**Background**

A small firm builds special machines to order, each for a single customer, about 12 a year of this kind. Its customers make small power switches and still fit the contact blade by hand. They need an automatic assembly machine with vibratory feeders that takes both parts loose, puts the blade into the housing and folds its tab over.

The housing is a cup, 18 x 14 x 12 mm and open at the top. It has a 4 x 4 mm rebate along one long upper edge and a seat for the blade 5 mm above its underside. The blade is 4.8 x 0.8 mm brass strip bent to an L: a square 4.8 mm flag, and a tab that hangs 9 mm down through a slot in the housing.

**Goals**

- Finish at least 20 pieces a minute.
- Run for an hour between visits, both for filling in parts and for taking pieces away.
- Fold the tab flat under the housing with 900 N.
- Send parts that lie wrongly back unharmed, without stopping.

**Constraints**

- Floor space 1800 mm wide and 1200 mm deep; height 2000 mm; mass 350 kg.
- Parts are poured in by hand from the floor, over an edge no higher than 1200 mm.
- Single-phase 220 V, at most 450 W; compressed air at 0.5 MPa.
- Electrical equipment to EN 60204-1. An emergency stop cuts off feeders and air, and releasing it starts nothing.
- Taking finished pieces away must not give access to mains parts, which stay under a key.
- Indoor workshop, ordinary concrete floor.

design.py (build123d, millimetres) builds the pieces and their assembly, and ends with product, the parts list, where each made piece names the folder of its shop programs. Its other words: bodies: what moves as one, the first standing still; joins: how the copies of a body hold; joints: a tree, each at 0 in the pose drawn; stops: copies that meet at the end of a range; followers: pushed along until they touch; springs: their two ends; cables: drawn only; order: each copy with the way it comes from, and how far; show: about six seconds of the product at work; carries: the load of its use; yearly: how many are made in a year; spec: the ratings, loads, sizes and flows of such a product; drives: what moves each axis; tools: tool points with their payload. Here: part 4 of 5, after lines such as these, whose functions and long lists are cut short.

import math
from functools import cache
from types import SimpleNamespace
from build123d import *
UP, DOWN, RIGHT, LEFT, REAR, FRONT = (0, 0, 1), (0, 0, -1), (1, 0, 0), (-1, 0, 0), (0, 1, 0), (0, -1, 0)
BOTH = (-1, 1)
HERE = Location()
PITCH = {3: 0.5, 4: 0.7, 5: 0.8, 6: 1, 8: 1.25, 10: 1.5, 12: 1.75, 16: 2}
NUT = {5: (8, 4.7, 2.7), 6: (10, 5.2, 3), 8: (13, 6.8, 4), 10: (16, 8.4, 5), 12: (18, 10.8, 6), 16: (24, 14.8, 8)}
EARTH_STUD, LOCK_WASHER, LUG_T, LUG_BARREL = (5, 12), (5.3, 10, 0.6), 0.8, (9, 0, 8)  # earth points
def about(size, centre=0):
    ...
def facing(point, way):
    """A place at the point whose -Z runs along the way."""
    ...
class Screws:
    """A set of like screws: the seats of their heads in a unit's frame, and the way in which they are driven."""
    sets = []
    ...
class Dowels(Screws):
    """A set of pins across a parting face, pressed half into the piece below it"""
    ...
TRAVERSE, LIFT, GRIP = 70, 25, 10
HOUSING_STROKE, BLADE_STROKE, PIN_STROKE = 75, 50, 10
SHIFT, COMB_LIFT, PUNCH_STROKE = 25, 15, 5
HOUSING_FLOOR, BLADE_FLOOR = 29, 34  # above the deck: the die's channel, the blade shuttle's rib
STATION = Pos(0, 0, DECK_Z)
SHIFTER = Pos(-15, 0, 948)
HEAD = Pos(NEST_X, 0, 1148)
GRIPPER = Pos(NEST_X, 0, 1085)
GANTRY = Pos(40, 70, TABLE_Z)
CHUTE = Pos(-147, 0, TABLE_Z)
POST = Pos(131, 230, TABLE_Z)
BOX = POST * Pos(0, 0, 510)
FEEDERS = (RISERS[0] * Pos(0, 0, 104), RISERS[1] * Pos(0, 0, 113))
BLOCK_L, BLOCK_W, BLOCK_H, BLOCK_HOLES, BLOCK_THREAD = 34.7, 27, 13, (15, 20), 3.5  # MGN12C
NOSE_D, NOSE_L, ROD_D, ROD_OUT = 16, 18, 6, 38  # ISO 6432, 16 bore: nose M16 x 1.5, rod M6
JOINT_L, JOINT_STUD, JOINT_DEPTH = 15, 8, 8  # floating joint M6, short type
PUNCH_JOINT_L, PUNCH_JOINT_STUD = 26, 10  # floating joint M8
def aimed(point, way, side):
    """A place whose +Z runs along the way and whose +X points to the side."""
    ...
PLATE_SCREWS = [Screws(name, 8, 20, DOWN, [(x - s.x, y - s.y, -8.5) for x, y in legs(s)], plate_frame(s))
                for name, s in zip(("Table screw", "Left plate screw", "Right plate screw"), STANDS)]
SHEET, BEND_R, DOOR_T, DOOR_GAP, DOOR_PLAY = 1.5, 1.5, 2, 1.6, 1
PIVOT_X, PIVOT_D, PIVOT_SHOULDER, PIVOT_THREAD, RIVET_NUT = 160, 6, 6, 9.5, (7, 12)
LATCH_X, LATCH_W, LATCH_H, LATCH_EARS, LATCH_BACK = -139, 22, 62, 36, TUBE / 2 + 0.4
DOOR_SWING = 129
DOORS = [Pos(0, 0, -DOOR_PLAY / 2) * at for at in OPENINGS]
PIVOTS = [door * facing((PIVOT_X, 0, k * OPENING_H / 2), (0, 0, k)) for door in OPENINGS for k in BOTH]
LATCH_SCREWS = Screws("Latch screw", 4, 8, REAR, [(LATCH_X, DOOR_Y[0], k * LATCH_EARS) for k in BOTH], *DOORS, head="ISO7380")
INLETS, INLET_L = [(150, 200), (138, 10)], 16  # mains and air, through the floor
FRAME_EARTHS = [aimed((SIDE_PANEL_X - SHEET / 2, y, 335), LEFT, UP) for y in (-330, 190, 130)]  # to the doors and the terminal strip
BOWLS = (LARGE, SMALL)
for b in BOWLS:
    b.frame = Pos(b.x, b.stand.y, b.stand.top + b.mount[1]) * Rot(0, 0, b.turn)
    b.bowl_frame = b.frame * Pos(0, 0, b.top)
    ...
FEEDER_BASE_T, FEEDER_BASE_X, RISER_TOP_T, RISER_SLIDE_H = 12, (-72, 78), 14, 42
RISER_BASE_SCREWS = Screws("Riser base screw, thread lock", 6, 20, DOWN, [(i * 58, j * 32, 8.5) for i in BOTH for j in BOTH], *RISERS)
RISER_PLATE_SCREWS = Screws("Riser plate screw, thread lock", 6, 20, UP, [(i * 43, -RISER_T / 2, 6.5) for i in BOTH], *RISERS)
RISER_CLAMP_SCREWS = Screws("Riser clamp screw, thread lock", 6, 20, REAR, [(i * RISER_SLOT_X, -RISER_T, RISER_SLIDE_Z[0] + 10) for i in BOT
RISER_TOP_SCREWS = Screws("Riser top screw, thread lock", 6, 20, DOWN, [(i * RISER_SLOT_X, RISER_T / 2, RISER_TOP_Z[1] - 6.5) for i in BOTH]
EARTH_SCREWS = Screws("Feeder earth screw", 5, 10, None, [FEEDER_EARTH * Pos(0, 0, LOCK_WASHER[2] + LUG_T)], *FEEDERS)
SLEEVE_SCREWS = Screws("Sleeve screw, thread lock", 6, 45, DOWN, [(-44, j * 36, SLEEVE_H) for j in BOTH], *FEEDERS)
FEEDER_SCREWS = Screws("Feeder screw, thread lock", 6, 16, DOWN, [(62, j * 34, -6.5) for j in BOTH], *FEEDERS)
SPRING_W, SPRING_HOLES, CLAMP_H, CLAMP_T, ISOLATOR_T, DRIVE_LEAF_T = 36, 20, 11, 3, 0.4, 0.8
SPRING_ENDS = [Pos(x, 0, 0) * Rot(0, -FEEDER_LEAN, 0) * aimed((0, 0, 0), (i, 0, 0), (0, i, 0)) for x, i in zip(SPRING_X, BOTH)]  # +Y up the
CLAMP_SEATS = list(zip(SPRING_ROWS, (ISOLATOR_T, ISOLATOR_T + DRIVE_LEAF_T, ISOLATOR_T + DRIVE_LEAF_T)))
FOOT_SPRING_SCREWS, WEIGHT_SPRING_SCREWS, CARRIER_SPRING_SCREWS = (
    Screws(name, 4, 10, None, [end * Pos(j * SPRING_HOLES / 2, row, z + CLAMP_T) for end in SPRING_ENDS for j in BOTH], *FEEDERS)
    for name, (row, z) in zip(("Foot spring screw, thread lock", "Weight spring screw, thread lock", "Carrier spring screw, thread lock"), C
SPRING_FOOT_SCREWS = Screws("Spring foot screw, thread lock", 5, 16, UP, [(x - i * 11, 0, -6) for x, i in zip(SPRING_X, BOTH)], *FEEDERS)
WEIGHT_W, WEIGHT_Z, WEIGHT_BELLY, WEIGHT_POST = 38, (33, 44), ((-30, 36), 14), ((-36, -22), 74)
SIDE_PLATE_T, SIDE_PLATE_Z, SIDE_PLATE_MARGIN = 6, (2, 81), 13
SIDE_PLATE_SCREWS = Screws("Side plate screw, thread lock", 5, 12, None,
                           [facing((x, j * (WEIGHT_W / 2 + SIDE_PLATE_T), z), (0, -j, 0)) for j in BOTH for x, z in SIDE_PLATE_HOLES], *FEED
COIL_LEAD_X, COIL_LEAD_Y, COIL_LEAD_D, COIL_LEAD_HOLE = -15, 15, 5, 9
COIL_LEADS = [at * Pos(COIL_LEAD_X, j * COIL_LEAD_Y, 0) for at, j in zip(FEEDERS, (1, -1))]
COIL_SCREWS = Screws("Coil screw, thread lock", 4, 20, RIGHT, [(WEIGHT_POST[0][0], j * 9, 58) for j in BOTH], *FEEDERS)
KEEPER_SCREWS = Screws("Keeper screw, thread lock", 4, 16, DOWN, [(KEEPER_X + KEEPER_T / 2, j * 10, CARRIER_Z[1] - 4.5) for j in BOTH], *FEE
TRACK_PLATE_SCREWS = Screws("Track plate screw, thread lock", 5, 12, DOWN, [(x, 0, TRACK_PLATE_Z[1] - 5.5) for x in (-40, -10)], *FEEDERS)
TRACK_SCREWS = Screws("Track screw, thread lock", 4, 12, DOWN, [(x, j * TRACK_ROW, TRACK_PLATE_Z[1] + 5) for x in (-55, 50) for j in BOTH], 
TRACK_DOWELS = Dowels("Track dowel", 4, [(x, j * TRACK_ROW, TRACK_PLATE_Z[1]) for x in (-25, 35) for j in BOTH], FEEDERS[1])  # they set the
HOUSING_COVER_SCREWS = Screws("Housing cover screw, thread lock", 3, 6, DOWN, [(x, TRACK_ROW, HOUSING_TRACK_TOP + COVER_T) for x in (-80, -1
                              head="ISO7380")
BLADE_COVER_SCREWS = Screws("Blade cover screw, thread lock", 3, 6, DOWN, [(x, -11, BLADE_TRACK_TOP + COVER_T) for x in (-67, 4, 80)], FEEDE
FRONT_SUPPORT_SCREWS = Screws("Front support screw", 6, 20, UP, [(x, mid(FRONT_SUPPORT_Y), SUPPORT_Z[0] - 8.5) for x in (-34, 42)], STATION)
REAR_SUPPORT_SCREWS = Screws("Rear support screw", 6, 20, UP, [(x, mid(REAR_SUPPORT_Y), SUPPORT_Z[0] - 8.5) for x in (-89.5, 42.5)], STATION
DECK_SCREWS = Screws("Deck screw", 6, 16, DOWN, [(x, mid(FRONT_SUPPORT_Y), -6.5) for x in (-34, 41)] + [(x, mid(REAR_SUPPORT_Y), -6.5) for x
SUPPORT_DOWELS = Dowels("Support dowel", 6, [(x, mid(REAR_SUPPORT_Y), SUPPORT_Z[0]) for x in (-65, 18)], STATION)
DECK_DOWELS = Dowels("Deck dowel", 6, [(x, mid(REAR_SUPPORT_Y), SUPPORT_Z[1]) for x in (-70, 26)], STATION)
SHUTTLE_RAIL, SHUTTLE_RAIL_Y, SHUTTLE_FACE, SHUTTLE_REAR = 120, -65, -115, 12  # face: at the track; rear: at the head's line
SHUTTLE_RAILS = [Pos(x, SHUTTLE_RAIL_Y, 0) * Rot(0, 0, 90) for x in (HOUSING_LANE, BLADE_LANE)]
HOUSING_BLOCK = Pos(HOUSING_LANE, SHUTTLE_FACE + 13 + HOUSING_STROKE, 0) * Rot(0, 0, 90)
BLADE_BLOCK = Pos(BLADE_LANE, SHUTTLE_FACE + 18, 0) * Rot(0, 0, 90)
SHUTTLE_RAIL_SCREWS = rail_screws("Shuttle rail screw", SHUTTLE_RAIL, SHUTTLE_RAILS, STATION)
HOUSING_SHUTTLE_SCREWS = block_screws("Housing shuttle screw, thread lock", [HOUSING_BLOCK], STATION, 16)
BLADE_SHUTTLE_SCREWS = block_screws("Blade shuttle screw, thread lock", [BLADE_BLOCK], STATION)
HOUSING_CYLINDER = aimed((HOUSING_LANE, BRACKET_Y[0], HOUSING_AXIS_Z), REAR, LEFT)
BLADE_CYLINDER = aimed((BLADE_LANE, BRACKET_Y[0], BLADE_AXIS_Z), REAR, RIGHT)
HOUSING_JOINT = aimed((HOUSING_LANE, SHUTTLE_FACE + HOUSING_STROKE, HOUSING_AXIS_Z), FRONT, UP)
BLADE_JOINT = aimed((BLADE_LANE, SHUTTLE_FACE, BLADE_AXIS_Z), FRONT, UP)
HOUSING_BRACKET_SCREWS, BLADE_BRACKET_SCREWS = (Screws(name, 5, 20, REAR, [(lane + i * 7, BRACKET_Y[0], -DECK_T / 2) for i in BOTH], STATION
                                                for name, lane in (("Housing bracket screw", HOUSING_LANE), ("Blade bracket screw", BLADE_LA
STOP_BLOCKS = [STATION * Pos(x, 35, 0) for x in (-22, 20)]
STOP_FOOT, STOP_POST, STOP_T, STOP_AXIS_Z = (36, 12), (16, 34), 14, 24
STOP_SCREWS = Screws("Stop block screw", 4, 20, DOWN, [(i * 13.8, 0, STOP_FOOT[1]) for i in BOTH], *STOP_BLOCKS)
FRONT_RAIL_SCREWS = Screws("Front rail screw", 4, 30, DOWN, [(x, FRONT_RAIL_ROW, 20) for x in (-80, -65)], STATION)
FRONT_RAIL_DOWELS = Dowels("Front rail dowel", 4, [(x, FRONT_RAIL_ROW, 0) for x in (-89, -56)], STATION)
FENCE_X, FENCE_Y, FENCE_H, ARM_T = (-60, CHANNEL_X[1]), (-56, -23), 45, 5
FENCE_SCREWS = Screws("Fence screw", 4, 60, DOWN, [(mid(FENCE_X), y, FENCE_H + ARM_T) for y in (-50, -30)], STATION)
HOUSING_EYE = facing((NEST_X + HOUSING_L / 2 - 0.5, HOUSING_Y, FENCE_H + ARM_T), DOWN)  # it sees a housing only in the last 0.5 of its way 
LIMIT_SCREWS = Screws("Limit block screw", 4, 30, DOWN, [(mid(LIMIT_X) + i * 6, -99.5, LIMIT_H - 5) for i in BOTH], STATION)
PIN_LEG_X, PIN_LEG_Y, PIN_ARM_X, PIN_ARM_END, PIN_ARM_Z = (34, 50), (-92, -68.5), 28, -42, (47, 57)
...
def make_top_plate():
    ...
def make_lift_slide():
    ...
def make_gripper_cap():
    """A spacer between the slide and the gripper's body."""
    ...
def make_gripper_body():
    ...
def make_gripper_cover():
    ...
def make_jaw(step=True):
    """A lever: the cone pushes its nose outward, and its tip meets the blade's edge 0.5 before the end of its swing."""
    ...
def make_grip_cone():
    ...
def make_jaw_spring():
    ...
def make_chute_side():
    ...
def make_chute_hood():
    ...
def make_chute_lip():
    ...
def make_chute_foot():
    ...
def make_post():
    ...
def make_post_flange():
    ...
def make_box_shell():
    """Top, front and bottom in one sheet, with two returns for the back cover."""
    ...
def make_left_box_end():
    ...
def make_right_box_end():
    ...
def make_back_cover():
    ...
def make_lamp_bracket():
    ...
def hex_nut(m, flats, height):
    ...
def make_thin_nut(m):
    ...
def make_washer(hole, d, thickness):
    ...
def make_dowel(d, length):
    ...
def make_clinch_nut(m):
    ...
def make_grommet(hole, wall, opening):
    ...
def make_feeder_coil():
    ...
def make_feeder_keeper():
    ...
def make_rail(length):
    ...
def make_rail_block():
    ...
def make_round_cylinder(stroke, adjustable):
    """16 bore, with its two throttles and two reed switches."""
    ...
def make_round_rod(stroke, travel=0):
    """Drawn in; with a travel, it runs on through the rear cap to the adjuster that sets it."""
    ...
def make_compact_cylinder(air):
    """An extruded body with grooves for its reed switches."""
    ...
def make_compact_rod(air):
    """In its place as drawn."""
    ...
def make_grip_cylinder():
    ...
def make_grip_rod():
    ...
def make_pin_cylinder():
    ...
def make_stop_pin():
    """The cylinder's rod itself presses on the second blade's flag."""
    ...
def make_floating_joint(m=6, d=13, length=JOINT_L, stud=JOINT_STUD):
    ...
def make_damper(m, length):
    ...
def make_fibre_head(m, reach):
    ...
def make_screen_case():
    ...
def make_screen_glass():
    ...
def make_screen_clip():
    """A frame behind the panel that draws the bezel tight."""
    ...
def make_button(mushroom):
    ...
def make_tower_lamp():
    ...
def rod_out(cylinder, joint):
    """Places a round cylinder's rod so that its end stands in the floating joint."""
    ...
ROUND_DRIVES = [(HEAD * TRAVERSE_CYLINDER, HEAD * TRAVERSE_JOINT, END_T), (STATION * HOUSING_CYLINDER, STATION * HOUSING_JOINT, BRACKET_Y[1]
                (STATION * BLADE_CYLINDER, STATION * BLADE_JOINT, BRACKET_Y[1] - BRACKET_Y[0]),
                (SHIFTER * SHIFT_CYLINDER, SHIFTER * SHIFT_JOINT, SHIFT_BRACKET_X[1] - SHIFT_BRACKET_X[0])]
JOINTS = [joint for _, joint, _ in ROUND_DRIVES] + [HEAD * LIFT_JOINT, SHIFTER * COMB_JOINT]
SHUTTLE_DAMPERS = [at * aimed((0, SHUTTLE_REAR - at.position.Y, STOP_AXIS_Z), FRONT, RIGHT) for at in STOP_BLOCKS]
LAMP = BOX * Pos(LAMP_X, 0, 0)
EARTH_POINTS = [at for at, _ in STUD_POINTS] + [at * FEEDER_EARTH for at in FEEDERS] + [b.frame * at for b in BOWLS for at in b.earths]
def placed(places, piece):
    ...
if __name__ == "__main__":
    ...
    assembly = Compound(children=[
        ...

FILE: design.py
        *placed([at * Pos(0, j * (WEIGHT_W + SIDE_PLATE_T) / 2, 0) for at in FEEDERS for j in BOTH], make_side_plate()),  # Side plate
        *placed([at * end for at in FEEDERS for end in SPRING_ENDS], make_isolating_leaf()),  # Isolating leaf
        *placed([at * end * Pos(0, 0, ISOLATOR_T) for at in FEEDERS for end in SPRING_ENDS], make_drive_leaf()),  # Drive leaf
        *placed([at * end * Pos(0, row, z) for at in FEEDERS for row, z in CLAMP_SEATS for end in SPRING_ENDS], make_spring_clamp()),  # Spring clamp
        *placed([at * Pos(0, 0, -FEEDER_BASE_T) for at in COIL_LEADS], make_washer(COIL_LEAD_D, COIL_LEAD_HOLE, FEEDER_BASE_T)),  # Lead sleeve
        *placed(FEEDERS, make_feeder_coil()),  # Feeder coil
        *placed(FEEDERS, make_feeder_keeper()),  # Feeder armature
        *placed(FEEDERS, make_carrier()),  # Carrier
        *placed(FEEDERS, make_track_plate()),  # Track plate
        FEEDERS[0] * make_housing_track(),  # Housing track-1
        FEEDERS[0] * make_housing_cover(),  # Housing cover-1
        FEEDERS[1] * make_blade_ledge(),  # Blade ledge-1
        FEEDERS[1] * make_blade_guide(),  # Blade guide-1
        FEEDERS[1] * make_blade_cover(),  # Blade cover-1
        *RISER_BASE_SCREWS.copies(),  # Riser base screw, thread lock
        *RISER_PLATE_SCREWS.copies(),  # Riser plate screw, thread lock
        *RISER_CLAMP_SCREWS.copies(),  # Riser clamp screw, thread lock
        *RISER_TOP_SCREWS.copies(),  # Riser top screw, thread lock
        *EARTH_SCREWS.copies(),  # Feeder earth screw
        *SLEEVE_SCREWS.copies(),  # Sleeve screw, thread lock
        *FEEDER_SCREWS.copies(),  # Feeder screw, thread lock
        *SPRING_FOOT_SCREWS.copies(),  # Spring foot screw, thread lock
        *FOOT_SPRING_SCREWS.copies(),  # Foot spring screw, thread lock
        *WEIGHT_SPRING_SCREWS.copies(),  # Weight spring screw, thread lock
        *CARRIER_SPRING_SCREWS.copies(),  # Carrier spring screw, thread lock
        *SIDE_PLATE_SCREWS.copies(),  # Side plate screw, thread lock
        *COIL_SCREWS.copies(),  # Coil screw, thread lock
        *KEEPER_SCREWS.copies(),  # Keeper screw, thread lock
        *TRACK_PLATE_SCREWS.copies(),  # Track plate screw, thread lock
        *TRACK_DOWELS.copies(),  # Track dowel
        *TRACK_SCREWS.copies(),  # Track screw, thread lock
        *HOUSING_COVER_SCREWS.copies(),  # Housing cover screw, thread lock
        *BLADE_COVER_SCREWS.copies(),  # Blade cover screw, thread lock

        STATION * make_front_support(),  # Front support-1
        STATION * make_rear_support(),  # Rear support-1
        STATION * make_deck(),  # Deck-1
        *placed([STATION * at for at in SHUTTLE_RAILS], make_rail(SHUTTLE_RAIL)),  # Shuttle rail
        *placed([STATION * HOUSING_BLOCK, STATION * BLADE_BLOCK], make_rail_block()),  # Shuttle block
        STATION * make_housing_shuttle(),  # Housing shuttle-1
        STATION * make_blade_shuttle(),  # Blade shuttle-1
        STATION * make_housing_bracket(),  # Housing bracket-1
        STATION * make_blade_bracket(),  # Blade bracket-1
        STATION * HOUSING_CYLINDER * make_round_cylinder(HOUSING_STROKE, True),  # Housing cylinder-1
        STATION * rod_out(HOUSING_CYLINDER, HOUSING_JOINT) * make_round_rod(HOUSING_STROKE, HOUSING_STROKE),  # Housing rod-1
        STATION * BLADE_CYLINDER * make_round_cylinder(BLADE_STROKE, True),  # Blade cylinder-1
        STATION * rod_out(BLADE_CYLINDER, BLADE_JOINT) * make_round_rod(BLADE_STROKE, BLADE_STROKE),  # Blade rod-1
        STOP_BLOCKS[0] * make_stop_block(),  # Housing stop block-1
        STOP_BLOCKS[1] * make_stop_block(),  # Blade stop block-1
        *placed(SHUTTLE_DAMPERS, make_damper(10, 52)),  # Shuttle damper
        *placed([at * facing((0, STOP_T / 2, STOP_AXIS_Z), FRONT) for at in STOP_BLOCKS], make_thin_nut(10)),  # Shuttle damper nut
        STATION * make_front_rail(),  # Front rail-1
        STATION * make_housing_fence(),  # Housing fence-1
        STATION * make_sensor_arm(),  # Sensor arm-1
        STATION * HOUSING_EYE * make_fibre_head(6, ARM_T + 1),  # Housing sensor-1
        STATION * make_limit_block(),  # Limit block-1
        STATION * make_blade_fence(),  # Blade fence-1
        STATION * make_sensor_post(),  # Sensor post-1
        STATION * BLADE_EYE * make_fibre_head(4, EYE_ARM_Z[1] - BLADE_FLOOR + 1),  # Blade sensor-1
        STATION * make_pin_bracket(),  # Pin bracket-1
        STATION * PIN_CYLINDER * make_pin_cylinder(),  # Pin cylinder-1
        STATION * PIN_CYLINDER * make_stop_pin(),  # Stop pin-1
        STATION * PIN_CYLINDER * Pos(0, 0, PIN_ARM_Z[0] - PIN_ARM_Z[1] - NUT[10][2]) * make_thin_nut(10),  # Pin cylinder nut-1
        *FRONT_SUPPORT_SCREWS.copies(),  # Front support screw
        *REAR_SUPPORT_SCREWS.copies(),  # Rear support screw
        *DECK_SCREWS.copies(),  # Deck screw
        *SUPPORT_DOWELS.copies(),  # Support dowel
        *DECK_DOWELS.copies(),  # Deck dowel
        *FRONT_RAIL_DOWELS.copies(),  # Front rail dowel
        *SHUTTLE_RAIL_SCREWS.copies(),  # Shuttle rail screw
        *HOUSING_SHUTTLE_SCREWS.copies(),  # Housing shuttle screw, thread lock
        *BLADE_SHUTTLE_SCREWS.copies(),  # Blade shuttle screw, thread lock
        *HOUSING_BRACKET_SCREWS.copies(),  # Housing bracket screw
        *BLADE_BRACKET_SCREWS.copies(),  # Blade bracket screw
        *STOP_SCREWS.copies(),  # Stop block screw
        *FRONT_RAIL_SCREWS.copies(),  # Front rail screw
        *FENCE_SCREWS.copies(),  # Fence screw
        *LIMIT_SCREWS.copies(),  # Limit block screw
        *PIN_BRACKET_SCREWS.copies(),  # Pin bracket screw

        *BLADE_FENCE_SCREWS.copies(),  # Blade fence screw
        *EYE_POST_SCREWS.copies(),  # Sensor post screw

        STATION * make_die_base(),  # Die base-1
        STATION * make_die_cap(),  # Die cap-1
        STATION * make_punch(),  # Punch-1
        STATION * ROCKER * make_hold_down(),  # Hold-down-1
        STATION * ROCKER * aimed((-ROCKER_PIN[1] / 2, 0, 0), RIGHT, UP) * make_dowel(*ROCKER_PIN),  # Hold-down pin-1
        STATION * ROCKER_SPRING * make_hold_down_spring(),  # Hold-down spring-1
        STATION * make_die_bracket(),  # Die bracket-1
        STATION * make_die_shelf(),  # Die shelf-1
        STATION * make_die_rib(),  # Die rib-1
        STATION * make_die_plate(),  # Die plate-1
        STATION * PUNCH_CYLINDER * make_compact_cylinder(PUNCH_AIR),  # Punch cylinder-1
        STATION * PUNCH_CYLINDER * make_compact_rod(PUNCH_AIR),  # Punch rod-1
        STATION * PUNCH_JOINT * make_floating_joint(PUNCH_AIR.end, 21, PUNCH_JOINT_L, PUNCH_JOINT_STUD),  # Punch joint-1
        *DIE_SCREWS.copies(),  # Die screw
        *DIE_DOWELS.copies(),  # Die dowel
        *DIE_BRACKET_SCREWS.copies(),  # Die bracket screw
        *DIE_PLATE_SCREWS.copies(),  # Die plate screw
        *PUNCH_CYLINDER_SCREWS.copies(),  # Punch cylinder screw

        SHIFTER * SHIFT_RAIL_AT * make_rail(SHIFT_RAIL),  # Shift rail-1
        SHIFTER * SHIFT_BLOCK * make_rail_block(),  # Shift block-1
        SHIFTER * make_shift_carriage(),  # Shift carriage-1
        SHIFTER * make_shift_bracket(),  # Shift bracket-1
        SHIFTER * SHIFT_CYLINDER * make_round_cylinder(SHIFT + 5, True),  # Shift cylinder-1
        SHIFTER * rod_out(SHIFT_CYLINDER, SHIFT_JOINT) * make_round_rod(SHIFT + 5, SHIFT),  # Shift rod-1
        SHIFTER * COMB_RAIL_AT * make_rail(COMB_RAIL),  # Comb rail-1
        SHIFTER * COMB_BLOCK * make_rail_block(),  # Comb block-1
        SHIFTER * make_comb_foot(),  # Comb foot-1
        SHIFTER * COMB_CYLINDER * make_compact_cylinder(COMB_AIR),  # Comb cylinder-1
        SHIFTER * COMB_CYLINDER * make_compact_rod(COMB_AIR),  # Comb rod-1
        SHIFTER * make_comb_slide(),  # Comb slide-1
        SHIFTER * make_comb(),  # Comb-1
        *SHIFT_RAIL_SCREWS.copies(),  # Shift rail screw
        *SHIFT_PLATE_SCREWS.copies(),  # Shift carriage screw, thread lock
        *SHIFT_BRACKET_SCREWS.copies(),  # Shift bracket screw
        *COMB_RAIL_SCREWS.copies(),  # Comb rail screw, thread lock
        *LIFT_FOOT_SCREWS.copies(),  # Comb foot screw, thread lock
        *COMB_CYLINDER_SCREWS.copies(),  # Comb cylinder screw, thread lock
        *COMB_SLIDE_SCREWS.copies(),  # Comb slide screw, thread lock
        *COMB_SCREWS.copies(),  # Comb screw, thread lock

        GANTRY * make_gantry_base(),  # Gantry base-1
        *placed(UPRIGHTS, make_upright()),  # Upright
        GANTRY * make_mount_plate(),  # Mount plate-1
        HEAD * make_back_plate(),  # Back plate-1
        HEAD * make_cap_strip(),  # Cap strip-1
        HEAD * make_left_end_plate(),  # Left end plate-1
        HEAD * make_right_end_plate(),  # Right end plate-1
        *placed([HEAD * at for at in TRAVERSE_RAILS], make_rail(TRAVERSE_RAIL)),  # Traverse rail
        *placed([HEAD * at for at in TRAVERSE_BLOCKS], make_rail_block()),  # Traverse block
        HEAD * TRAVERSE_CYLINDER * make_round_cylinder(TRAVERSE + 5, False),  # Traverse cylinder-1
        HEAD * rod_out(TRAVERSE_CYLINDER, TRAVERSE_JOINT) * make_round_rod(TRAVERSE + 5),  # Traverse rod-1
        *placed([HEAD * at for at in TRAVERSE_DAMPERS], make_damper(8, 64)),  # Traverse damper
        *placed([HEAD * at * Pos(0, 0, -abs(x - at.position.X) - NUT[8][2]) for at, x in zip(TRAVERSE_DAMPERS, BACK_X)], make_thin_nut(8)),  # Traverse damper nut
        HEAD * make_carriage(),  # Carriage-1
        HEAD * make_top_plate(),  # Top plate-1
        HEAD * LIFT_RAIL_AT * make_rail(LIFT_RAIL),  # Lift rail-1
        HEAD * LIFT_BLOCK * make_rail_block(),  # Lift block-1
        HEAD * LIFT_CYLINDER * make_compact_cylinder(LIFT_AIR),  # Lift cylinder-1
        HEAD * LIFT_CYLINDER * make_compact_rod(LIFT_AIR),  # Lift rod-1
        HEAD * make_lift_slide(),  # Lift slide-1
        HEAD * GRIP_CYLINDER * make_grip_cylinder(),  # Grip cylinder-1
        HEAD * GRIP_CYLINDER * make_grip_rod(),  # Grip rod-1
        GRIPPER * make_grip_cone(),  # Grip cone-1
        GRIPPER * make_gripper_cap(),  # Gripper cap-1
        GRIPPER * make_gripper_body(),  # Gripper body-1
        GRIPPER * make_gripper_cover(),  # Gripper cover-1
        *placed([GRIPPER * Rot(0, 0, 180), GRIPPER], make_jaw()),  # Jaw
        *placed([GRIPPER * at * Pos(0, 0, -20) for at in PINS], make_dowel(PIN_D, 20)),  # Jaw pin
        GRIPPER * aimed((-SPRING_L / 2, 0, SPRING_Z), RIGHT, UP) * make_jaw_spring(),  # Jaw spring-1
        *placed(JOINTS, make_floating_joint()),  # Floating joint
        *placed([joint * Pos(0, 0, JOINT_L) for _, joint, _ in ROUND_DRIVES], make_thin_nut(6)),  # Rod nut
        *placed([cylinder * Pos(0, 0, plate) for cylinder, _, plate in ROUND_DRIVES], hex_nut(NOSE_D, 22, 6)),  # Nose nut
        *GANTRY_SCREWS.copies(),  # Gantry screw
        *GANTRY_DOWELS.copies(),  # Gantry dowel
        *UPRIGHT_SCREWS.copies(),  # Upright screw
        *MOUNT_SCREWS.copies(),  # Mount plate screw
        *BACK_SCREWS.copies(),  # Back plate screw
        *CAP_SCREWS.copies(),  # Cap strip screw
        *LEFT_END_SCREWS.copies(),  # Left end screw
        *RIGHT_END_SCREWS.copies(),  # Right end screw
        *TRAVERSE_RAIL_SCREWS.copies(),  # Traverse rail screw
        *CARRIAGE_SCREWS.copies(),  # Carriage screw, thread lock
        *TOP_SCREWS.copies(),  # Top plate screw, thread lock
        *LIFT_RAIL_SCREWS.copies(),  # Lift rail screw, thread lock
        *LIFT_CYLINDER_SCREWS.copies(),  # Lift cylinder screw, thread lock
        *SLIDE_SCREWS.copies(),  # Lift slide screw, thread lock
        *GRIP_CYLINDER_SCREWS.copies(),  # Grip cylinder screw, thread lock
        *GRIPPER_SCREWS.copies(),  # Gripper screw, thread lock
        *GRIPPER_COVER_SCREWS.copies(),  # Gripper cover screw, thread lock

        *placed([CHUTE * Pos(0, j * (CHUTE_D + SHEET) / 2, 0) for j in BOTH], make_chute_side()),  # Chute side
        CHUTE * make_chute_hood(),  # Chute hood-1
        CHUTE * make_chute_lip(),  # Chute lip-1
        CHUTE * make_chute_foot(),  # Chute foot-1
        POST * make_post(),  # Post-1
        *placed([POST, POST * Pos(0, 0, POST_H - FLANGE_T)], make_post_flange()),  # Post flange
        BOX * make_box_shell(),  # Box shell-1
        BOX * Pos((BOX_END_T - BOX_W) / 2, 0, 0) * make_left_box_end(),  # Left box end-1
        BOX * Pos((BOX_W - BOX_END_T) / 2, 0, 0) * make_right_box_end(),  # Right box end-1
        BOX * make_back_cover(),  # Back cover-1
        *placed([at * Pos(0, 0, -FLANGE_T - SHEET) * Rot(180, 0, 0) for at in BOX_SCREWS.world], make_clinch_nut(6)),  # Box nut
        *placed([at * Pos(0, 0, -2 * SHEET) * Rot(180, 0, 0) for at in BACK_COVER_SCREWS.world], make_clinch_nut(4)),  # Back cover nut
        BOX * facing((PORT_AT[0], BOX_D / 2 + SHEET, PORT_AT[1]), FRONT) * make_grommet(PORT_D, SHEET, 0),  # Port plug-1
        BOX * facing((BOX_W / 2, 0, LAMP_LEAD_Z), LEFT) * make_grommet(GROMMET_HOLE, BOX_END_T, 3.5),  # Lamp grommet-1
        BOX * SCREEN * make_screen_case(),  # Screen case-1
        BOX * SCREEN * make_screen_glass(),  # Screen glass-1
        BOX * SCREEN * make_screen_clip(),  # Screen clip-1
        BOX * BUTTONS[0] * make_button(False),  # Start button-1
        BOX * BUTTONS[1] * make_button(False),  # Stop button-1
        BOX * BUTTONS[2] * make_button(True),  # Emergency stop button-1
        *placed([BOX * at * Pos(0, 0, -SHEET - 6) for at in BUTTONS], hex_nut(22, 26, 6)),  # Button nut
        LAMP * Pos(0, 0, LAMP_BRACKET_Z) * make_lamp_bracket(),  # Lamp bracket-1
        LAMP * make_tower_lamp(),  # Tower lamp-1
        *placed([LAMP * Pos(0, 0, LAMP_BRACKET_Z + z) for z in (-LAMP_NUT[1], LAMP_BRACKET_T)], hex_nut(POLE_D, *LAMP_NUT)),  # Lamp nut
        *CHUTE_SCREWS.copies(),  # Chute screw
        *POST_SCREWS.copies(),  # Post screw
        *BOX_SCREWS.copies(),  # Box screw
        *BACK_COVER_SCREWS.copies(),  # Back cover screw
    ])


# ================================================================ Pieces
ALU, MILD, DC01, STAINLESS, TOOL, SPRING_STEEL = "aluminium 6061-T6", "mild steel S235", "steel DC01", "stainless steel 304", "tool steel O1", "spring steel"
YELLOW, TEAL, CYAN, SKY, CREAM, WHITE = "#f6f68a paint", "#33d5de paint", "#81f4fa paint", "#c8fbfd paint", "#f6f6c3 paint", "white paint"
PINK, LILAC, PEACH, ORANGE, GREEN, MINT = "#ffa8a8 paint", "#ffdcff paint", "#f4b789 paint", "#d9751f paint", "#86f68a paint", "#35f0c0 paint"
GREY, OLIVE, MAROON, BLACK, ZINC = "#cdc9cc paint", "#858617 paint", "#901316 paint", "blackened steel", "zinc steel"
MADE = [
    (MILD, YELLOW, "Cabinet leg, Left leg, Right leg, Door rail, Side rail, Stand rail, Foot block, Top block, Door stop, Bin stop"),
    (DC01, YELLOW, "Left panel, Right panel, Floor panel, Bulkhead"),
    (DC01, WHITE, "Door, Box shell, Left box end, Right box end, Back cover"),
    (MILD, WHITE, "Lamp bracket, Die bracket, Die shelf, Die rib"),
    (MILD, TEAL, "Table"),
    (ALU, TEAL, "Left plate, Right plate, Feeder base, Housing bracket, Housing stop block, Die plate, Limit block, Cap strip"),
    (MILD, ZINC, "Mounting plate"),
    ("FR4", "green plastic", "Valve board"),
    (ALU, WHITE, "Riser base, Riser plate, Riser slide, Riser top, Carrier"),
    (MILD, BLACK, "Rear spring foot, Front spring foot, Counterweight, Spring clamp"),
    (MILD, CREAM, "Side plate"),
    (SPRING_STEEL, BLACK, "Isolating leaf, Drive leaf"),
    (STAINLESS, STAINLESS, "Sleeve, Bowl hub, Wiper, Narrowing, Key rib, Blade selector, Housing cover, Blade cover, Jaw spring, Hold-down spring"),
    (ALU, PINK, "Track plate, Deck"),
    (TOOL, OLIVE, "Housing track"),
    (TOOL, "#23501f paint", "Blade ledge, Blade guide"),
    (ALU, CREAM, "Front support, Rear support"),
    (TOOL, MINT, "Housing shuttle, Blade fence, Housing fence, Front rail"),
    (TOOL, BLACK, "Blade shuttle, Die base, Die cap, Punch, Comb"),
    ("case-hardening steel 16MnCr5", BLACK, "Grip cone"),
    (TOOL, "steel", "Jaw, Hold-down"),
    (ALU, PEACH, "Blade bracket"),
    (ALU, YELLOW, "Blade stop block"),
    (ALU, GREEN, "Pin bracket, Gantry base, Mount plate, Top plate, Gripper cap"),
    (ALU, SKY, "Sensor post, Sensor arm, Gripper cover"),
    (ALU, GREY, "Shift carriage, Shift bracket, Comb foot, Comb slide, Carriage, Left end plate, Right end plate"),
    (ALU, ORANGE, "Upright, Lift slide"),
    (ALU, CYAN, "Back plate"),
    (ALU, "#ff8cf5 paint", "Gripper body"),
    (MILD, PEACH, "Post, Post flange, Chute foot, Duct"),
    (DC01, PEACH, "Chute side, Chute hood, Chute lip, Duct bracket"),
    (STAINLESS, CYAN, "Housing outlet, Housing outlet fence"),
    (STAINLESS, LILAC, "Blade outlet, Outlet fence"),
]
for b, colour in zip(BOWLS, (CYAN, LILAC)):
    MADE += [(material, finish, ", ".join(f"{b.name} {name}" for name in names.split(", "))) for material, finish, names in (
        ("cast iron", colour, "drive base"), (ALU, colour, "top disc"), (DC01, colour, "drive cover"), (MILD, BLACK, "spring post, leaf spacer, leaf clamp"),
        (SPRING_STEEL, BLACK, "leaf"), (STAINLESS, colour, "bowl wall"), (STAINLESS, STAINLESS, "bowl floor, bowl cone, spiral"))]
pieces = {name: {"folder": name.lower().replace(" ", "_").replace("-", "_"), "material": material, "finish": finish}
          for material, finish, names in MADE for name in names.split(", ")}
pieces["Housing stop block"]["folder"] = pieces["Blade stop block"]["folder"] = "stop_block"
for piece in pieces.values():
    if piece["material"] == ALU and piece["finish"] not in (WHITE, CREAM):
        piece["finish"] = piece["finish"].replace("paint", "anodised aluminium")
for b in BOWLS:  # the bowls are painted outside only: all that a part touches is bare and polished
    pieces[f"{b.name} bowl wall"]["inside"] = STAINLESS
# The leaves are flexures, not preloaded. The bowls' rims shake 0.5 each way at 60 Hz and convey 110 to 160 mm/s, the tracks 0.3 at 90 Hz and convey 35 to 50 mm/s.
for name in ("Isolating leaf", "Drive leaf"):
    pieces[name]["flexible"] = True


def thread(male, d, pitch, start, end, at=HERE):
    return {"male": male, "d": d, "pitch": pitch, "from": list((at * Pos(0, 0, start)).position), "to": list((at * Pos(0, 0, end)).position)}


def buy(name, what, finish=None, grams=None, *threads, material="steel"):
    pieces[name] = {"bought": what}
    if finish:
        pieces[name] |= {"finish": finish, "material": material, "grams": grams, "threads": list(threads)}


def buy_cylinder(name, rod, what, grams, body_threads, rod_threads, moving=0.3):
    buy(name, what, MAROON, round((1 - moving) * grams), *body_threads, material="aluminium")
    buy(rod, what, MAROON, round(moving * grams), *rod_threads)


# Fine threads for the shock absorbers, the stop pin's cylinder and the glands
for name, damper, x in (("Left end plate", 0, BACK_X[0]), ("Right end plate", 1, BACK_X[1] - END_T)):
    pieces[name]["threads"] = [thread(False, 8, 1, 0, END_T, aimed((x, *tuple(TRAVERSE_DAMPERS[damper].position)[1:]), RIGHT, UP))]
for name in ("Housing stop block", "Blade stop block"):
    pieces[name]["threads"] = [thread(False, 10, 1, *about(STOP_T), facing((0, 0, STOP_AXIS_Z), REAR))]
pieces["Pin bracket"]["threads"] = [thread(False, 10, 1, 0, PIN_ARM_Z[0] - PIN_ARM_Z[1], PIN_CYLINDER)]
for b in BOWLS:
    pieces[f"{b.name} drive base"]["threads"] = [thread(False, 16, 1.5, 0, -12, b.gland)]

for screws in Screws.sets:
    buy(screws.name, f"{screws.head} {'' if isinstance(screws, Dowels) else 'M'}{screws.m}x{screws.length}")
for name, what in {"Foot nut": "ISO4032 M16", "Gap nut": "ISO4032 M12", "Rod nut": "ISO4035 M6", "Traverse damper nut": "ISO4035 M8x1",
                   "Shuttle damper nut": "ISO4035 M10x1", "Pin cylinder nut": "ISO4035 M10x1",
                   "Pivot washer": "NYLON M6", "Gland": "GLAND M16", "Standoff": f"STANDOFF M3x{STANDOFF_L}", "Box nut": "CLINCH M6", "Back cover nut": "CLINCH M4",
                   "Jaw pin": f"ISO2338 {PIN_D}x20", "Hold-down pin": f"ISO2338 {ROCKER_PIN[0]}x{ROCKER_PIN[1]}", "Bulkhead nut": "CLINCH M6",
                   "Earth stud": f"STUD M{EARTH_STUD[0]}x{EARTH_STUD[1]}", "Earth nut": f"ISO4032 M{EARTH_STUD[0]}"}.items():
    buy(name, what)
pieces["Foot nut"]["finish"] = BLACK
for b, colour, grams in zip(BOWLS, (CYAN, LILAC), (70, 40)):
    buy(f"{b.name} mount", f"rubber mount {b.mount[0]} x {b.mount[1]}, 45 Shore, M8 stud and nut", colour, grams, thread(True, 8, 1.25, 0, 12),
        thread(False, 8, 1.25, -b.mount[1], 9 - b.mount[1]), material="steel and rubber")
    buy(f"{b.name} magnet stud", f"ROD M12x{b.stud_l}")
    buy(f"{b.name} bowl washer", f"ISO7089 M{b.bolt}")
for name, what, grams in (("Traverse", "16 x 75", 95), ("Housing", "16 x 75, 10 adjustable", 150), ("Blade", "16 x 50, 10 adjustable", 130),
                          ("Shift", "16 x 30, 10 adjustable", 115)):
    buy_cylinder(f"{name} cylinder", f"{name} rod", f"air cylinder ISO 6432, {what}, 0.5 MPa, with throttles and two reed switches as position sensors", grams,
                 [thread(True, NOSE_D, 1.5, 0, NOSE_L)], [thread(True, 6, 1, ROD_OUT - 16, ROD_OUT)])
for name, air, grams in (("Lift", LIFT_AIR, 380), ("Comb", COMB_AIR, 100), ("Punch", PUNCH_AIR, 450)):
    what = f"{air.bore} x {air.stroke}{', 10 adjustable' * bool(air.adjuster)}, rod end M{air.end}"
    buy_cylinder(f"{name} cylinder", f"{name} rod", f"compact air cylinder {what}, 0.5 MPa, with throttles and two reed switches as position sensors", grams,
                 [thread(False, air.m, PITCH[air.m], 0, -13, Pos(x, y, 0)) for x, y in air.holes],
                 [thread(True, air.end, PITCH[air.end], air.shoulder, air.shoulder + JOINT_DEPTH)])
buy_cylinder("Grip cylinder", "Grip rod", "free-mount air cylinder 10 x 10, single acting, 0.5 MPa, with reed switch as position sensor", 45, [],
             [thread(True, 3, 0.5, GRIP_ROD_END - GRIPPER_CAP_TOP, CONE_Z[1] - GRIPPER_CAP_TOP)])
buy_cylinder("Pin cylinder", "Stop pin", "threaded air cylinder 6 x 10, spring return, 0.5 MPa", 12, [thread(True, 10, 1, 0, -22)], [], 0.15)
for name, length in (("Traverse", TRAVERSE_RAIL), ("Lift", LIFT_RAIL), ("Shuttle", SHUTTLE_RAIL), ("Shift", SHIFT_RAIL), ("Comb", COMB_RAIL)):
    buy(f"{name} rail", f"MGN12 profile rail, {length} long", MAROON, round(0.65 * length))
    buy(f"{name} block", "MGN12C ball guide block", MAROON, 34,
        *[thread(False, 3, 0.5, BLOCK_H, BLOCK_H - BLOCK_THREAD, Pos(i * BLOCK_HOLES[0] / 2, j * BLOCK_HOLES[1] / 2, 0)) for i in BOTH for j in BOTH])
buy("Punch joint", "floating joint M8, 1100 N", "steel", 60, thread(True, 8, 1.25, 0, -PUNCH_JOINT_STUD),
    thread(False, 8, 1.25, PUNCH_JOINT_L, PUNCH_JOINT_L - JOINT_DEPTH - 1))
buy("Floating joint", "floating joint M6, short type", "steel", 14, thread(True, 6, 1, 0, -JOINT_STUD), thread(False, 6, 1, JOINT_L, JOINT_L - JOINT_DEPTH - 1))
buy("Nose nut", "cylinder nose nut M16 x 1.5", ZINC, 10, thread(False, NOSE_D, 1.5, 0, 6))
buy("Traverse damper", "shock absorber M8 x 1, 6 stroke, with stop nut", BLACK, 22, thread(True, 8, 1, -12, -58))
buy("Shuttle damper", "shock absorber M10 x 1, 7 stroke, with stop nut", BLACK, 32, thread(True, 10, 1, -12, -46))
buy("Housing sensor", "fibre-optic sensor head M6, coaxial, small spot", MAROON, 6, thread(True, 6, 1, 0, -ARM_T - 1))
buy("Blade sensor", "fibre-optic sensor head M4, side view, small spot", BLACK, 3, thread(True, 4, 0.7, 0, -16))
buy("Levelling foot", "levelling foot M16, pad 80", "#3a3a3c paint", 480, thread(True, 16, 2, 30, 130))
buy("Door pivot, thread lock", f"shoulder screw M5, shoulder {PIVOT_D} x {PIVOT_SHOULDER}", ZINC, 5, thread(True, 5, 0.8, 0, -PIVOT_THREAD))
buy("Rivet nut", "blind rivet nut M5, flush head", ZINC, 2, thread(False, 5, 0.8, 0, RIVET_NUT[1]))
buy("Latch", "flush swing-handle latch with detent and key lock", "#b0b4c4 paint", 130, *[thread(False, 4, 0.7, -DOOR_T, -DOOR_T - 8, at) for at in LATCH_SCREWS.places],
    material="zinc")
buy("Latch cam", "flush swing-handle latch with detent and key lock", ZINC, 35)
buy("Gland nut", "gland lock nut M16 x 1.5", "grey plastic", 2, thread(False, 16, 1.5, 0, 5), material="PA6")
buy("Mains inlet", "panel plug M16, keyed, two poles and earth, 250 V 10 A", "black plastic", 6, thread(True, 16, 1.5, 0, -INLET_L), material="PA6")
buy("Air inlet", "bulkhead push-in fitting M16 x 1.5 for 8 hose", "brass", 30, thread(True, 16, 1.5, 0, -INLET_L), material="brass")
buy("Earth lock washer", "serrated lock washer DIN 6798 for M5", ZINC, 0.3)
buy("Earth lug", "ring lug M5 for 2.5 mm2, angled", "brass", 1, material="brass")
buy("Plate grommet", "grommet 32", "black rubber", 4, material="rubber")
for name, d, grams in (("Front hose bush", HOSE_HOLES[0][2], 6), ("Rear hose bush", HOSE_HOLES[1][2], 8), ("Lead bush", LEAD_HOLES[0][2], 2)):
    buy(name, f"snap-in cable bush {d}, long type", "black rubber", grams, material="rubber")
buy("Lead sleeve", f"strain-relief sleeve {COIL_LEAD_HOLE + 1} x {FEEDER_BASE_T} for a {COIL_LEAD_D} mm cord", "black rubber", 1, material="rubber")
buy("Lamp grommet", "grommet 10.5", "white plastic", 1, material="rubber")
buy("Drain grommet", "grommet 10.5", "black rubber", 1, material="rubber")
buy("Port plug", "blind grommet 36", "white plastic", 6, material="rubber")
buy("Parts bin", f"stacking bin {BIN[1]} x {BIN[0]} x {BIN[2]}", "blue plastic", 510, material="PP")
buy("Bowl magnet", "vibrator electromagnet 220 V 50 Hz 160 VA with armature", "#444444 paint", 3600)
buy("Bowl armature", "vibrator electromagnet 220 V 50 Hz 160 VA with armature", "steel", 850)
buy("Feeder coil", "vibrator electromagnet 220 V 50 Hz 15 VA with armature", "#444444 paint", 130, *[thread(False, 4, 0.7, -14, -22, at) for at in COIL_SCREWS.places])

buy("Feeder armature", "vibrator electromagnet 220 V 50 Hz 15 VA with armature", "steel", 55, *[thread(False, 4, 0.7, -7, -18, at) for at in KEEPER_SCREWS.places])
buy("Top-hat rail", f"top-hat rail 35 x 7.5, {DIN_L} long", ZINC, 120)
for name, what, finish, grams in (("Breaker", "circuit breaker and isolator, two poles, 230 V 6 A, with 30 mA residual-current trip", "white plastic", 220),
                                  ("Power supply", "power supply 230 V to 24 V 5 A, fused", "aluminium", 600),
                                  ("Contactor", "contactor 230 V 9 A with mirror contact, coil 24 V 3 W", "grey plastic", 320),
                                  ("Safety relay", "safety relay 24 V 2 W, two channels, monitored manual reset, signalling contact", "yellow plastic", 190),
                                  ("PLC", "PLC 24 V 8 W, 24 inputs, 24 transistor outputs", "#3c3c40 plastic", 650),
                                  ("Fibre amplifier", "fibre-optic amplifier 24 V 1 W", "black plastic", 45),
                                  ("Terminal strip", "terminal strip 2.5 mm2, 46 ways with earth terminals", "grey plastic", 380),
                                  ("Valve manifold", "manifold with nine 5/2 solenoid valves 24 V 2.5 W, five of them double-solenoid", "aluminium", 1650),
                                  ("Air unit", "air unit G1/4: lockable shut-off, filter regulator 0.5 MPa, pressure switch, soft-start dump valve 24 V 3 W",
                                   "grey plastic", 850),
                                  ("Feeder controller", "vibrator controller 220 V 2 A, variable voltage and frequency", "#d8d8d0 plastic", 430)):
    buy(name, what, finish, grams, material="PC V0")
buy("Screen case", "touchscreen 7 inch 24 V 8 W", "#a9b2d4 plastic", 430, material="ABS")
buy("Screen glass", "touchscreen 7 inch 24 V 8 W", "#8686fb plastic", 90, material="glass")
buy("Screen clip", "mounting clip for a 7 inch touchscreen", "black plastic", 40, material="PA6")
for name, what, finish in (("Start button", "push button 22 mm, green, two closing contacts, 24 V", "#7df58f plastic"),
                           ("Stop button", "push button 22 mm, red, 24 V", "#e8141c plastic"),
                           ("Emergency stop button", "emergency stop button 22 mm, two opening contacts, 24 V", "#8e1216 plastic")):
    buy(name, what, finish, 45, thread(True, 22, 1, 0, -14), material="PA6")
buy("Button nut", "button nut M22 x 1", "black plastic", 2, thread(False, 22, 1, 0, 6), material="PA6")
buy("Tower lamp", "tower lamp 24 V 3 W with buzzer, on a pole", "white plastic", 380, thread(True, POLE_D, 1.5, POLE_Z[0], POLE_Z[0] + 70), material="PC")
buy("Lamp nut", "pole nut M24 x 1.5", "white plastic", 8, thread(False, POLE_D, 1.5, 0, LAMP_NUT[1]), material="PA6")


# ================================================================ Bodies and joins
def some(name, first, last=None):
    return [f"{name}-{k}" for k in range(first, (last or first) + 1)]


def one(names):
    return [name if name[-1].isdigit() else f"{name}-1" for name in names.split(", ")]


def screws_of(*sets):
    return [name for screws in sets for name in screws.names()]


def bowl_weldment(k, b):
    return one(f"{b.name} bowl floor, Bowl hub-{k}, {b.name} bowl cone, {b.name} bowl wall, {b.name} spiral")


def bowl_tooling(k):
    """What is welded to the wall: selector, outlet, fence, and what hangs over the track."""
    return one("Narrowing, Housing outlet, Housing outlet fence, Wiper-1, Key rib" if k == 1 else "Blade selector, Blade outlet, Outlet fence, Wiper-2")


def earth_point(k):
    return one(f"Earth stud-{k}, Earth lock washer-{k}, Earth lug-{k}, Earth nut-{k}")


bodies = {
    "frame": one("Table"),
    "carriage": one("Carriage, Traverse block-1, Traverse block-2, Top plate, Lift rail, Lift cylinder, Traverse rod, Floating joint-1, Rod nut-1")
    + screws_of(CARRIAGE_SCREWS, TOP_SCREWS, LIFT_RAIL_SCREWS, LIFT_CYLINDER_SCREWS),
    "lift slide": one("Lift slide, Lift block, Lift rod, Floating joint-5, Grip cylinder, Gripper cap, Gripper body, Gripper cover, Jaw pin-1, Jaw pin-2, Jaw spring")
    + screws_of(SLIDE_SCREWS, GRIP_CYLINDER_SCREWS, GRIPPER_SCREWS, GRIPPER_COVER_SCREWS),
    "cone": one("Grip cone, Grip rod"), "left jaw": ["Jaw-1"], "right jaw": ["Jaw-2"],
    "housing shuttle": one("Housing shuttle, Shuttle block-1, Housing rod, Floating joint-2, Rod nut-2") + HOUSING_SHUTTLE_SCREWS.names(),
    "blade shuttle": one("Blade shuttle, Shuttle block-2, Blade rod, Floating joint-3, Rod nut-3") + BLADE_SHUTTLE_SCREWS.names(),
    "stop pin": one("Stop pin"),
    "shifter": one("Shift carriage, Shift block, Shift rod, Floating joint-4, Rod nut-4, Comb rail, Comb foot, Comb cylinder")
    + screws_of(SHIFT_PLATE_SCREWS, COMB_RAIL_SCREWS, LIFT_FOOT_SCREWS, COMB_CYLINDER_SCREWS),
    "comb": one("Comb, Comb slide, Comb block, Comb rod, Floating joint-6") + screws_of(COMB_SLIDE_SCREWS, COMB_SCREWS),
    "punch": one("Punch, Punch rod, Punch joint"), "hold-down": one("Hold-down"),
    "front door": one("Door-1, Latch-1") + LATCH_SCREWS.names(0) + earth_point(2), "rear door": one("Door-2, Latch-2") + LATCH_SCREWS.names(1) + earth_point(3),
    "front cam": ["Latch cam-1"], "rear cam": ["Latch cam-2"],
}

FRAME_NAMES = [("Cabinet leg", some("Door rail", 1, 4), some("Side rail", 1, 4)), ("Left leg", some("Stand rail", 1, 4), some("Stand rail", 5, 8)),
               ("Right leg", some("Stand rail", 9, 12), some("Stand rail", 13, 16))]
welds = []  # MAG on frames and brackets, TIG on sheet and bowls
for n, (name, across, along) in enumerate(FRAME_NAMES):
    for k in range(4):
        welds += [(f"{name}-{k + 1}", other) for other in (f"Foot block-{4 * n + k + 1}", f"Top block-{4 * n + k + 1}", *across[k % 2::2], *along[k // 2::2])]
welds += [(f"{side} panel-1", f"Side rail-{k + level}") for k, side in ((1, "Left"), (2, "Right")) for level in (0, 2)]
welds += [("Floor panel-1", rail) for rail in some("Side rail", 1, 2) + some("Door rail", 1, 2)] + [(f"Door stop-{k}", f"Cabinet leg-{k}") for k in (1, 2)]
welds += [("Bulkhead-1", rail) for rail in some("Side rail", 1, 4)]
for k, b in enumerate(BOWLS, 1):
    (floor, hub, cone, wall, spiral), (selector, outlet, fence, *_) = bowl_weldment(k, b), bowl_tooling(k)
    welds += [(floor, name) for name in (wall, cone, hub, spiral)] + [(wall, name) for name in [spiral] + bowl_tooling(k)] + [(spiral, selector), (outlet, fence)]
welds += [one(pair) for pair in ("Wiper-3, Outlet fence", "Duct, Duct bracket-1", "Duct, Duct bracket-2", "Floor panel, Bin stop-1", "Floor panel, Bin stop-2",
                                 "Die bracket, Die shelf", "Die bracket, Die rib", "Die shelf, Die rib", "Chute side-1, Chute hood", "Chute side-2, Chute hood",
                                 "Chute side-1, Chute lip", "Chute side-2, Chute lip", "Chute side-2, Chute foot", "Post, Post flange-1", "Post, Post flange-2",
                                 "Box shell, Left box end", "Box shell, Right box end", "Right box end, Lamp bracket")]
GEAR_ROWS = [(copy, f"Top-hat rail-{GEAR[name][0] + 1}") for name in GEAR for copy in some(name, 1, 2 if name == "Fibre amplifier" else 1)]
joins = [[*pair, "weld"] for pair in welds] + [[*pair, "snap"] for pair in GEAR_ROWS] + [[*one("Screen clip, Screen case"), "clamp"]]
joins += [[nut, "Box shell-1", "press"] for nut in some("Box nut", 1, 4) + some("Back cover nut", 1, 4)]
joins += [[name, "Mounting plate-1", "press"] for name in some("Standoff", 1, 4)] + [[pin, "Gripper body-1", "press"] for pin in some("Jaw pin", 1, 2)]
joins += [[*one("Hold-down pin, Die cap"), "press"]] + [[nut, "Bulkhead-1", "press"] for nut in some("Bulkhead nut", 1, 4)]
DOWEL_SEATS = ((SUPPORT_DOWELS, "Table"), (GANTRY_DOWELS, "Table"), (DECK_DOWELS, "Rear support"), (FRONT_RAIL_DOWELS, "Deck"), (DIE_DOWELS, "Deck"),
               (TRACK_DOWELS, "Track plate-2"))
joins += [[pin, *one(seat), "press"] for dowels, seat in DOWEL_SEATS for pin in dowels.names()]
joins += [[f"Earth stud-{k}", sheet, "press"] for k, sheet in enumerate(one("Mounting plate, Door-1, Door-2") + one("Right panel") * len(FRAME_EARTHS), 1)]
joins += ([[f"Rivet nut-{k}", f"Door rail-{rail}", "crimp"] for k, rail in enumerate((1, 3, 4, 2), 1)]
          + [[f"Lead sleeve-{k}", f"Feeder base-{k}", "press"] for k in (1, 2)])
joins += [[bush, "Table-1", "snap"] for bush in one("Front hose bush, Rear hose bush, Lead bush-1, Lead bush-2, Lead bush-3")]
joins += [[*one(pair), "snap"] for pair in ("Drain grommet, Floor panel", "Port plug, Back cover", "Lamp grommet, Right box end")]
joins += [[grommet, "Mounting plate-1", "snap"] for grommet in some("Plate grommet", 1, len(PANEL_PORTS))]
joins += [["Parts bin-1", "Floor panel-1", "rests"]]


# ================================================================ Axes
def point(frame, x=0, y=0, z=0):
    return [round(v, 3) for v in (frame * Pos(x, y, z)).position]


def pointing(frame, way=UP):
    return [round(v, 6) for v in (frame * Pos(way)).position - frame.position]


def joint(name, kind, on, moves, at, axis, span=None, **more):
    return {"name": name, "type": kind, "on": on, "moves": moves, "at": at, "axis": list(axis), **({"range": list(span)} if span else {}), **more}


JAW_SWING = 3
# The traverse's 75 stroke is set to 70 by its dampers, the shifter's 30 to 25 by its adjuster
# The PLC also keeps the comb down unless the housing shuttle stands at the nest; only the lift's interlocks are listed
joints = [
    joint("traverse", "slide", "frame", "carriage", point(HEAD, y=BACK_Y[0]), RIGHT, (0, TRAVERSE), after={"lift": LIFT}),
    joint("lift", "slide", "carriage", "lift slide", point(HEAD * LIFT_BLOCK), UP, (0, LIFT)),
    joint("grip", "slide", "lift slide", "cone", point(GRIPPER, z=CONE_Z[1]), DOWN, (0, GRIP)),
    joint("left jaw", "hinge", "lift slide", "left jaw", point(GRIPPER, -PIN_X), FRONT, (0, JAW_SWING)),
    joint("right jaw", "hinge", "lift slide", "right jaw", point(GRIPPER, PIN_X), REAR, (0, JAW_SWING)),
    joint("housing shuttle", "slide", "frame", "housing shuttle", point(STATION * HOUSING_BLOCK), REAR, (-HOUSING_STROKE, 0), after={"lift": LIFT}),
    joint("blade shuttle", "slide", "frame", "blade shuttle", point(STATION * BLADE_BLOCK), REAR, (0, BLADE_STROKE)),
    joint("stop pin", "slide", "frame", "stop pin", point(STATION * PIN_CYLINDER), DOWN, (0, PIN_STROKE)),
    joint("shift", "slide", "frame", "shifter", point(SHIFTER * SHIFT_BLOCK), LEFT, (0, SHIFT)),
    joint("comb lift", "slide", "shifter", "comb", point(SHIFTER * COMB_BLOCK), UP, (0, COMB_LIFT)),
    joint("punch", "slide", "frame", "punch", point(STATION * PUNCH_JOINT), FRONT, (0, PUNCH_STROKE)),
    joint("hold-down", "hinge", "frame", "hold-down", point(STATION * ROCKER), RIGHT, (0, ROCKER_SWING)),
]
stops = [{"joint": name, "at": at, "between": one(pair)} for name, at, pair in (
    ("traverse", 0, "Carriage, Traverse damper-1"), ("traverse", TRAVERSE, "Carriage, Traverse damper-2"), ("lift", 0, "Lift rod, Lift cylinder"),
    ("lift", LIFT, "Lift rod, Lift cylinder"),
    ("grip", 0, "Grip rod, Grip cylinder"), ("grip", GRIP, "Grip rod, Grip cylinder"), ("housing shuttle", 0, "Housing shuttle, Shuttle damper-1"),
    ("housing shuttle", -HOUSING_STROKE, "Housing rod, Housing cylinder"),
    ("blade shuttle", 0, "Blade rod, Blade cylinder"), ("blade shuttle", BLADE_STROKE, "Blade shuttle, Shuttle damper-2"), ("stop pin", 0, "Stop pin, Pin cylinder"),
    ("stop pin", PIN_STROKE, "Stop pin, Pin cylinder"),
    ("shift", 0, "Shift rod, Shift cylinder"), ("shift", SHIFT, "Shift rod, Shift cylinder"), ("comb lift", 0, "Comb rod, Comb cylinder"),
    ("comb lift", COMB_LIFT, "Comb rod, Comb cylinder"),
    ("punch", 0, "Punch rod, Punch cylinder"), ("punch", PUNCH_STROKE, "Punch rod, Punch cylinder"))]
for k, (side, door) in enumerate(zip(("front", "rear"), DOORS), 1):
    joints += [joint(f"{side} door", "hinge", "frame", f"{side} door", point(door, PIVOT_X), pointing(door), (0, DOOR_SWING), after={f"{side} latch": 90}),
               joint(f"{side} latch", "hinge", f"{side} door", f"{side} cam", point(door, LATCH_X), pointing(door, FRONT), holds_by=[f"Latch-{k}", f"Latch cam-{k}"])]
    stops += [{"joint": f"{side} door", "at": 0, "between": [f"Door-{k}", f"Door stop-{k}"]},
              {"joint": f"{side} door", "at": DOOR_SWING, "between": [f"Door-{k}", f"Cabinet leg-{k + 2}"]}]

AIR = 0.5  # MPa


def air_drive(name, by, d, speed, tail=0, spring=0):
    """Rated: the push at 0.5 MPa, less what an adjuster's tail rod or a return spring takes. Peak: that of the full bore, which these reach at about 0.6 MPa."""
    push = AIR * math.pi / 4
    return {"joint": name, "by": one(by), "rated": round(push * (d ** 2 - tail ** 2) - spring), "peak": round(push * d ** 2), "speed": speed}


drives = [
    air_drive("traverse", "Traverse cylinder, Traverse rod", 16, 300),
    air_drive("lift", "Lift cylinder, Lift rod", LIFT_AIR.bore, 150, tail=LIFT_AIR.rod),
    air_drive("grip", "Grip cylinder, Grip rod", 10, 100, spring=7),
    air_drive("housing shuttle", "Housing cylinder, Housing rod", 16, 250, tail=ROD_D),
    air_drive("blade shuttle", "Blade cylinder, Blade rod", 16, 250, tail=ROD_D),
    air_drive("stop pin", "Pin cylinder, Stop pin", 6, 100, spring=3),
    air_drive("shift", "Shift cylinder, Shift rod", 16, 200, tail=ROD_D),
    air_drive("comb lift", "Comb cylinder, Comb rod", COMB_AIR.bore, 150),
    air_drive("punch", "Punch cylinder, Punch rod", PUNCH_AIR.bore, 50),
]


# ================================================================ Order of assembly
def put(names, way=UP, travel=60):
    return [{"put": one(names) if isinstance(names, str) else names, "from": list(way), "travel": travel}]


def drive(screws, unit=None, singly=False):
    """Each screw goes in along its own axis."""
    ways = {}
    for name in screws.names(unit):
        ways.setdefault((tuple(pointing(screws.world[int(name.rpartition("-")[2]) - 1])), name * singly), []).append(name)
    return [step for (way, _), names in ways.items() for step in put(names, way, screws.length + 2)]


def reach_in(names, *moves):
    """Comes in by several straight moves, listed from its place outward."""
    return [{"put": one(names) if isinstance(names, str) else names, "path": [[length * v for v in way] for way, length in moves]}]


def aside(name, steps, way=UP, travel=60):
    return [{"group": name, "steps": steps}, *put([f"@{name}"], way, travel)]


def against(way):
    return [-v for v in way]


def frame_steps(n):
    name, across, along = FRAME_NAMES[n]
    four = lambda piece: some(piece, 4 * n + 1, 4 * n + 4)
    steps = (put(f"{name}-1") + put(across[::2], FRONT) + put(f"{name}-3", RIGHT) + put(along[::2], LEFT) + put("Bulkhead", RIGHT) * (n == 0) + put(along[1::2], RIGHT)
             + put([f"{name}-2", f"{name}-4"], REAR) + put(across[1::2], REAR))
    steps += put(four("Foot block"), DOWN) + put(four("Top block"))
    if n == 0:
        steps += put("Floor panel", DOWN) + put("Left panel", LEFT) + put("Right panel", RIGHT) + put("Door stop-1", FRONT) + put("Door stop-2", REAR)
        steps += put(some("Bin stop", 1, 2), UP, 720)
        steps += reach_in(some("Bulkhead nut", 1, 2), (REAR, 60), (UP, 700)) + reach_in(some("Bulkhead nut", 3, 4), (REAR, 60), (UP, 100))
        for k, pivot in enumerate(PIVOTS):
            steps += reach_in(f"Rivet nut-{k + 1}", (pointing(pivot), 15), (pointing(DOORS[k // 2], FRONT), 60))
        for k in (4, 5, 6):
            stud, *fittings = earth_point(k)
            steps += put(stud, RIGHT, 20) + [step for name in fittings for step in reach_in(name, (LEFT, 60), (UP, 600))]
    for foot, nut in zip(four("Levelling foot"), four("Foot nut")):
        steps += aside(foot.lower(), put([foot]) + put([nut], UP, 70), DOWN)
    return steps


def cylinder_steps(name, k, bracket):
    """A round cylinder in its bracket, with its nuts and floating joint."""
    rod = pointing(ROUND_DRIVES[k - 1][0])
    return (put(bracket) + put(f"{name} cylinder, {name} rod", against(rod), 130) + put(f"Nose nut-{k}", rod, 120) + put(f"Rod nut-{k}", rod, 20)
            + put(f"Floating joint-{k}", rod, 12))


def earth_steps(k):
    way = pointing(EARTH_POINTS[k - 1])
    return put(f"Earth lock washer-{k}", way, 20) + put(f"Earth lug-{k}", way, 20)


def stud_steps(k):
    way = pointing(EARTH_POINTS[k - 1])
    return put(f"Earth stud-{k}", against(way), 20) + earth_steps(k) + put(f"Earth nut-{k}", way, 20)
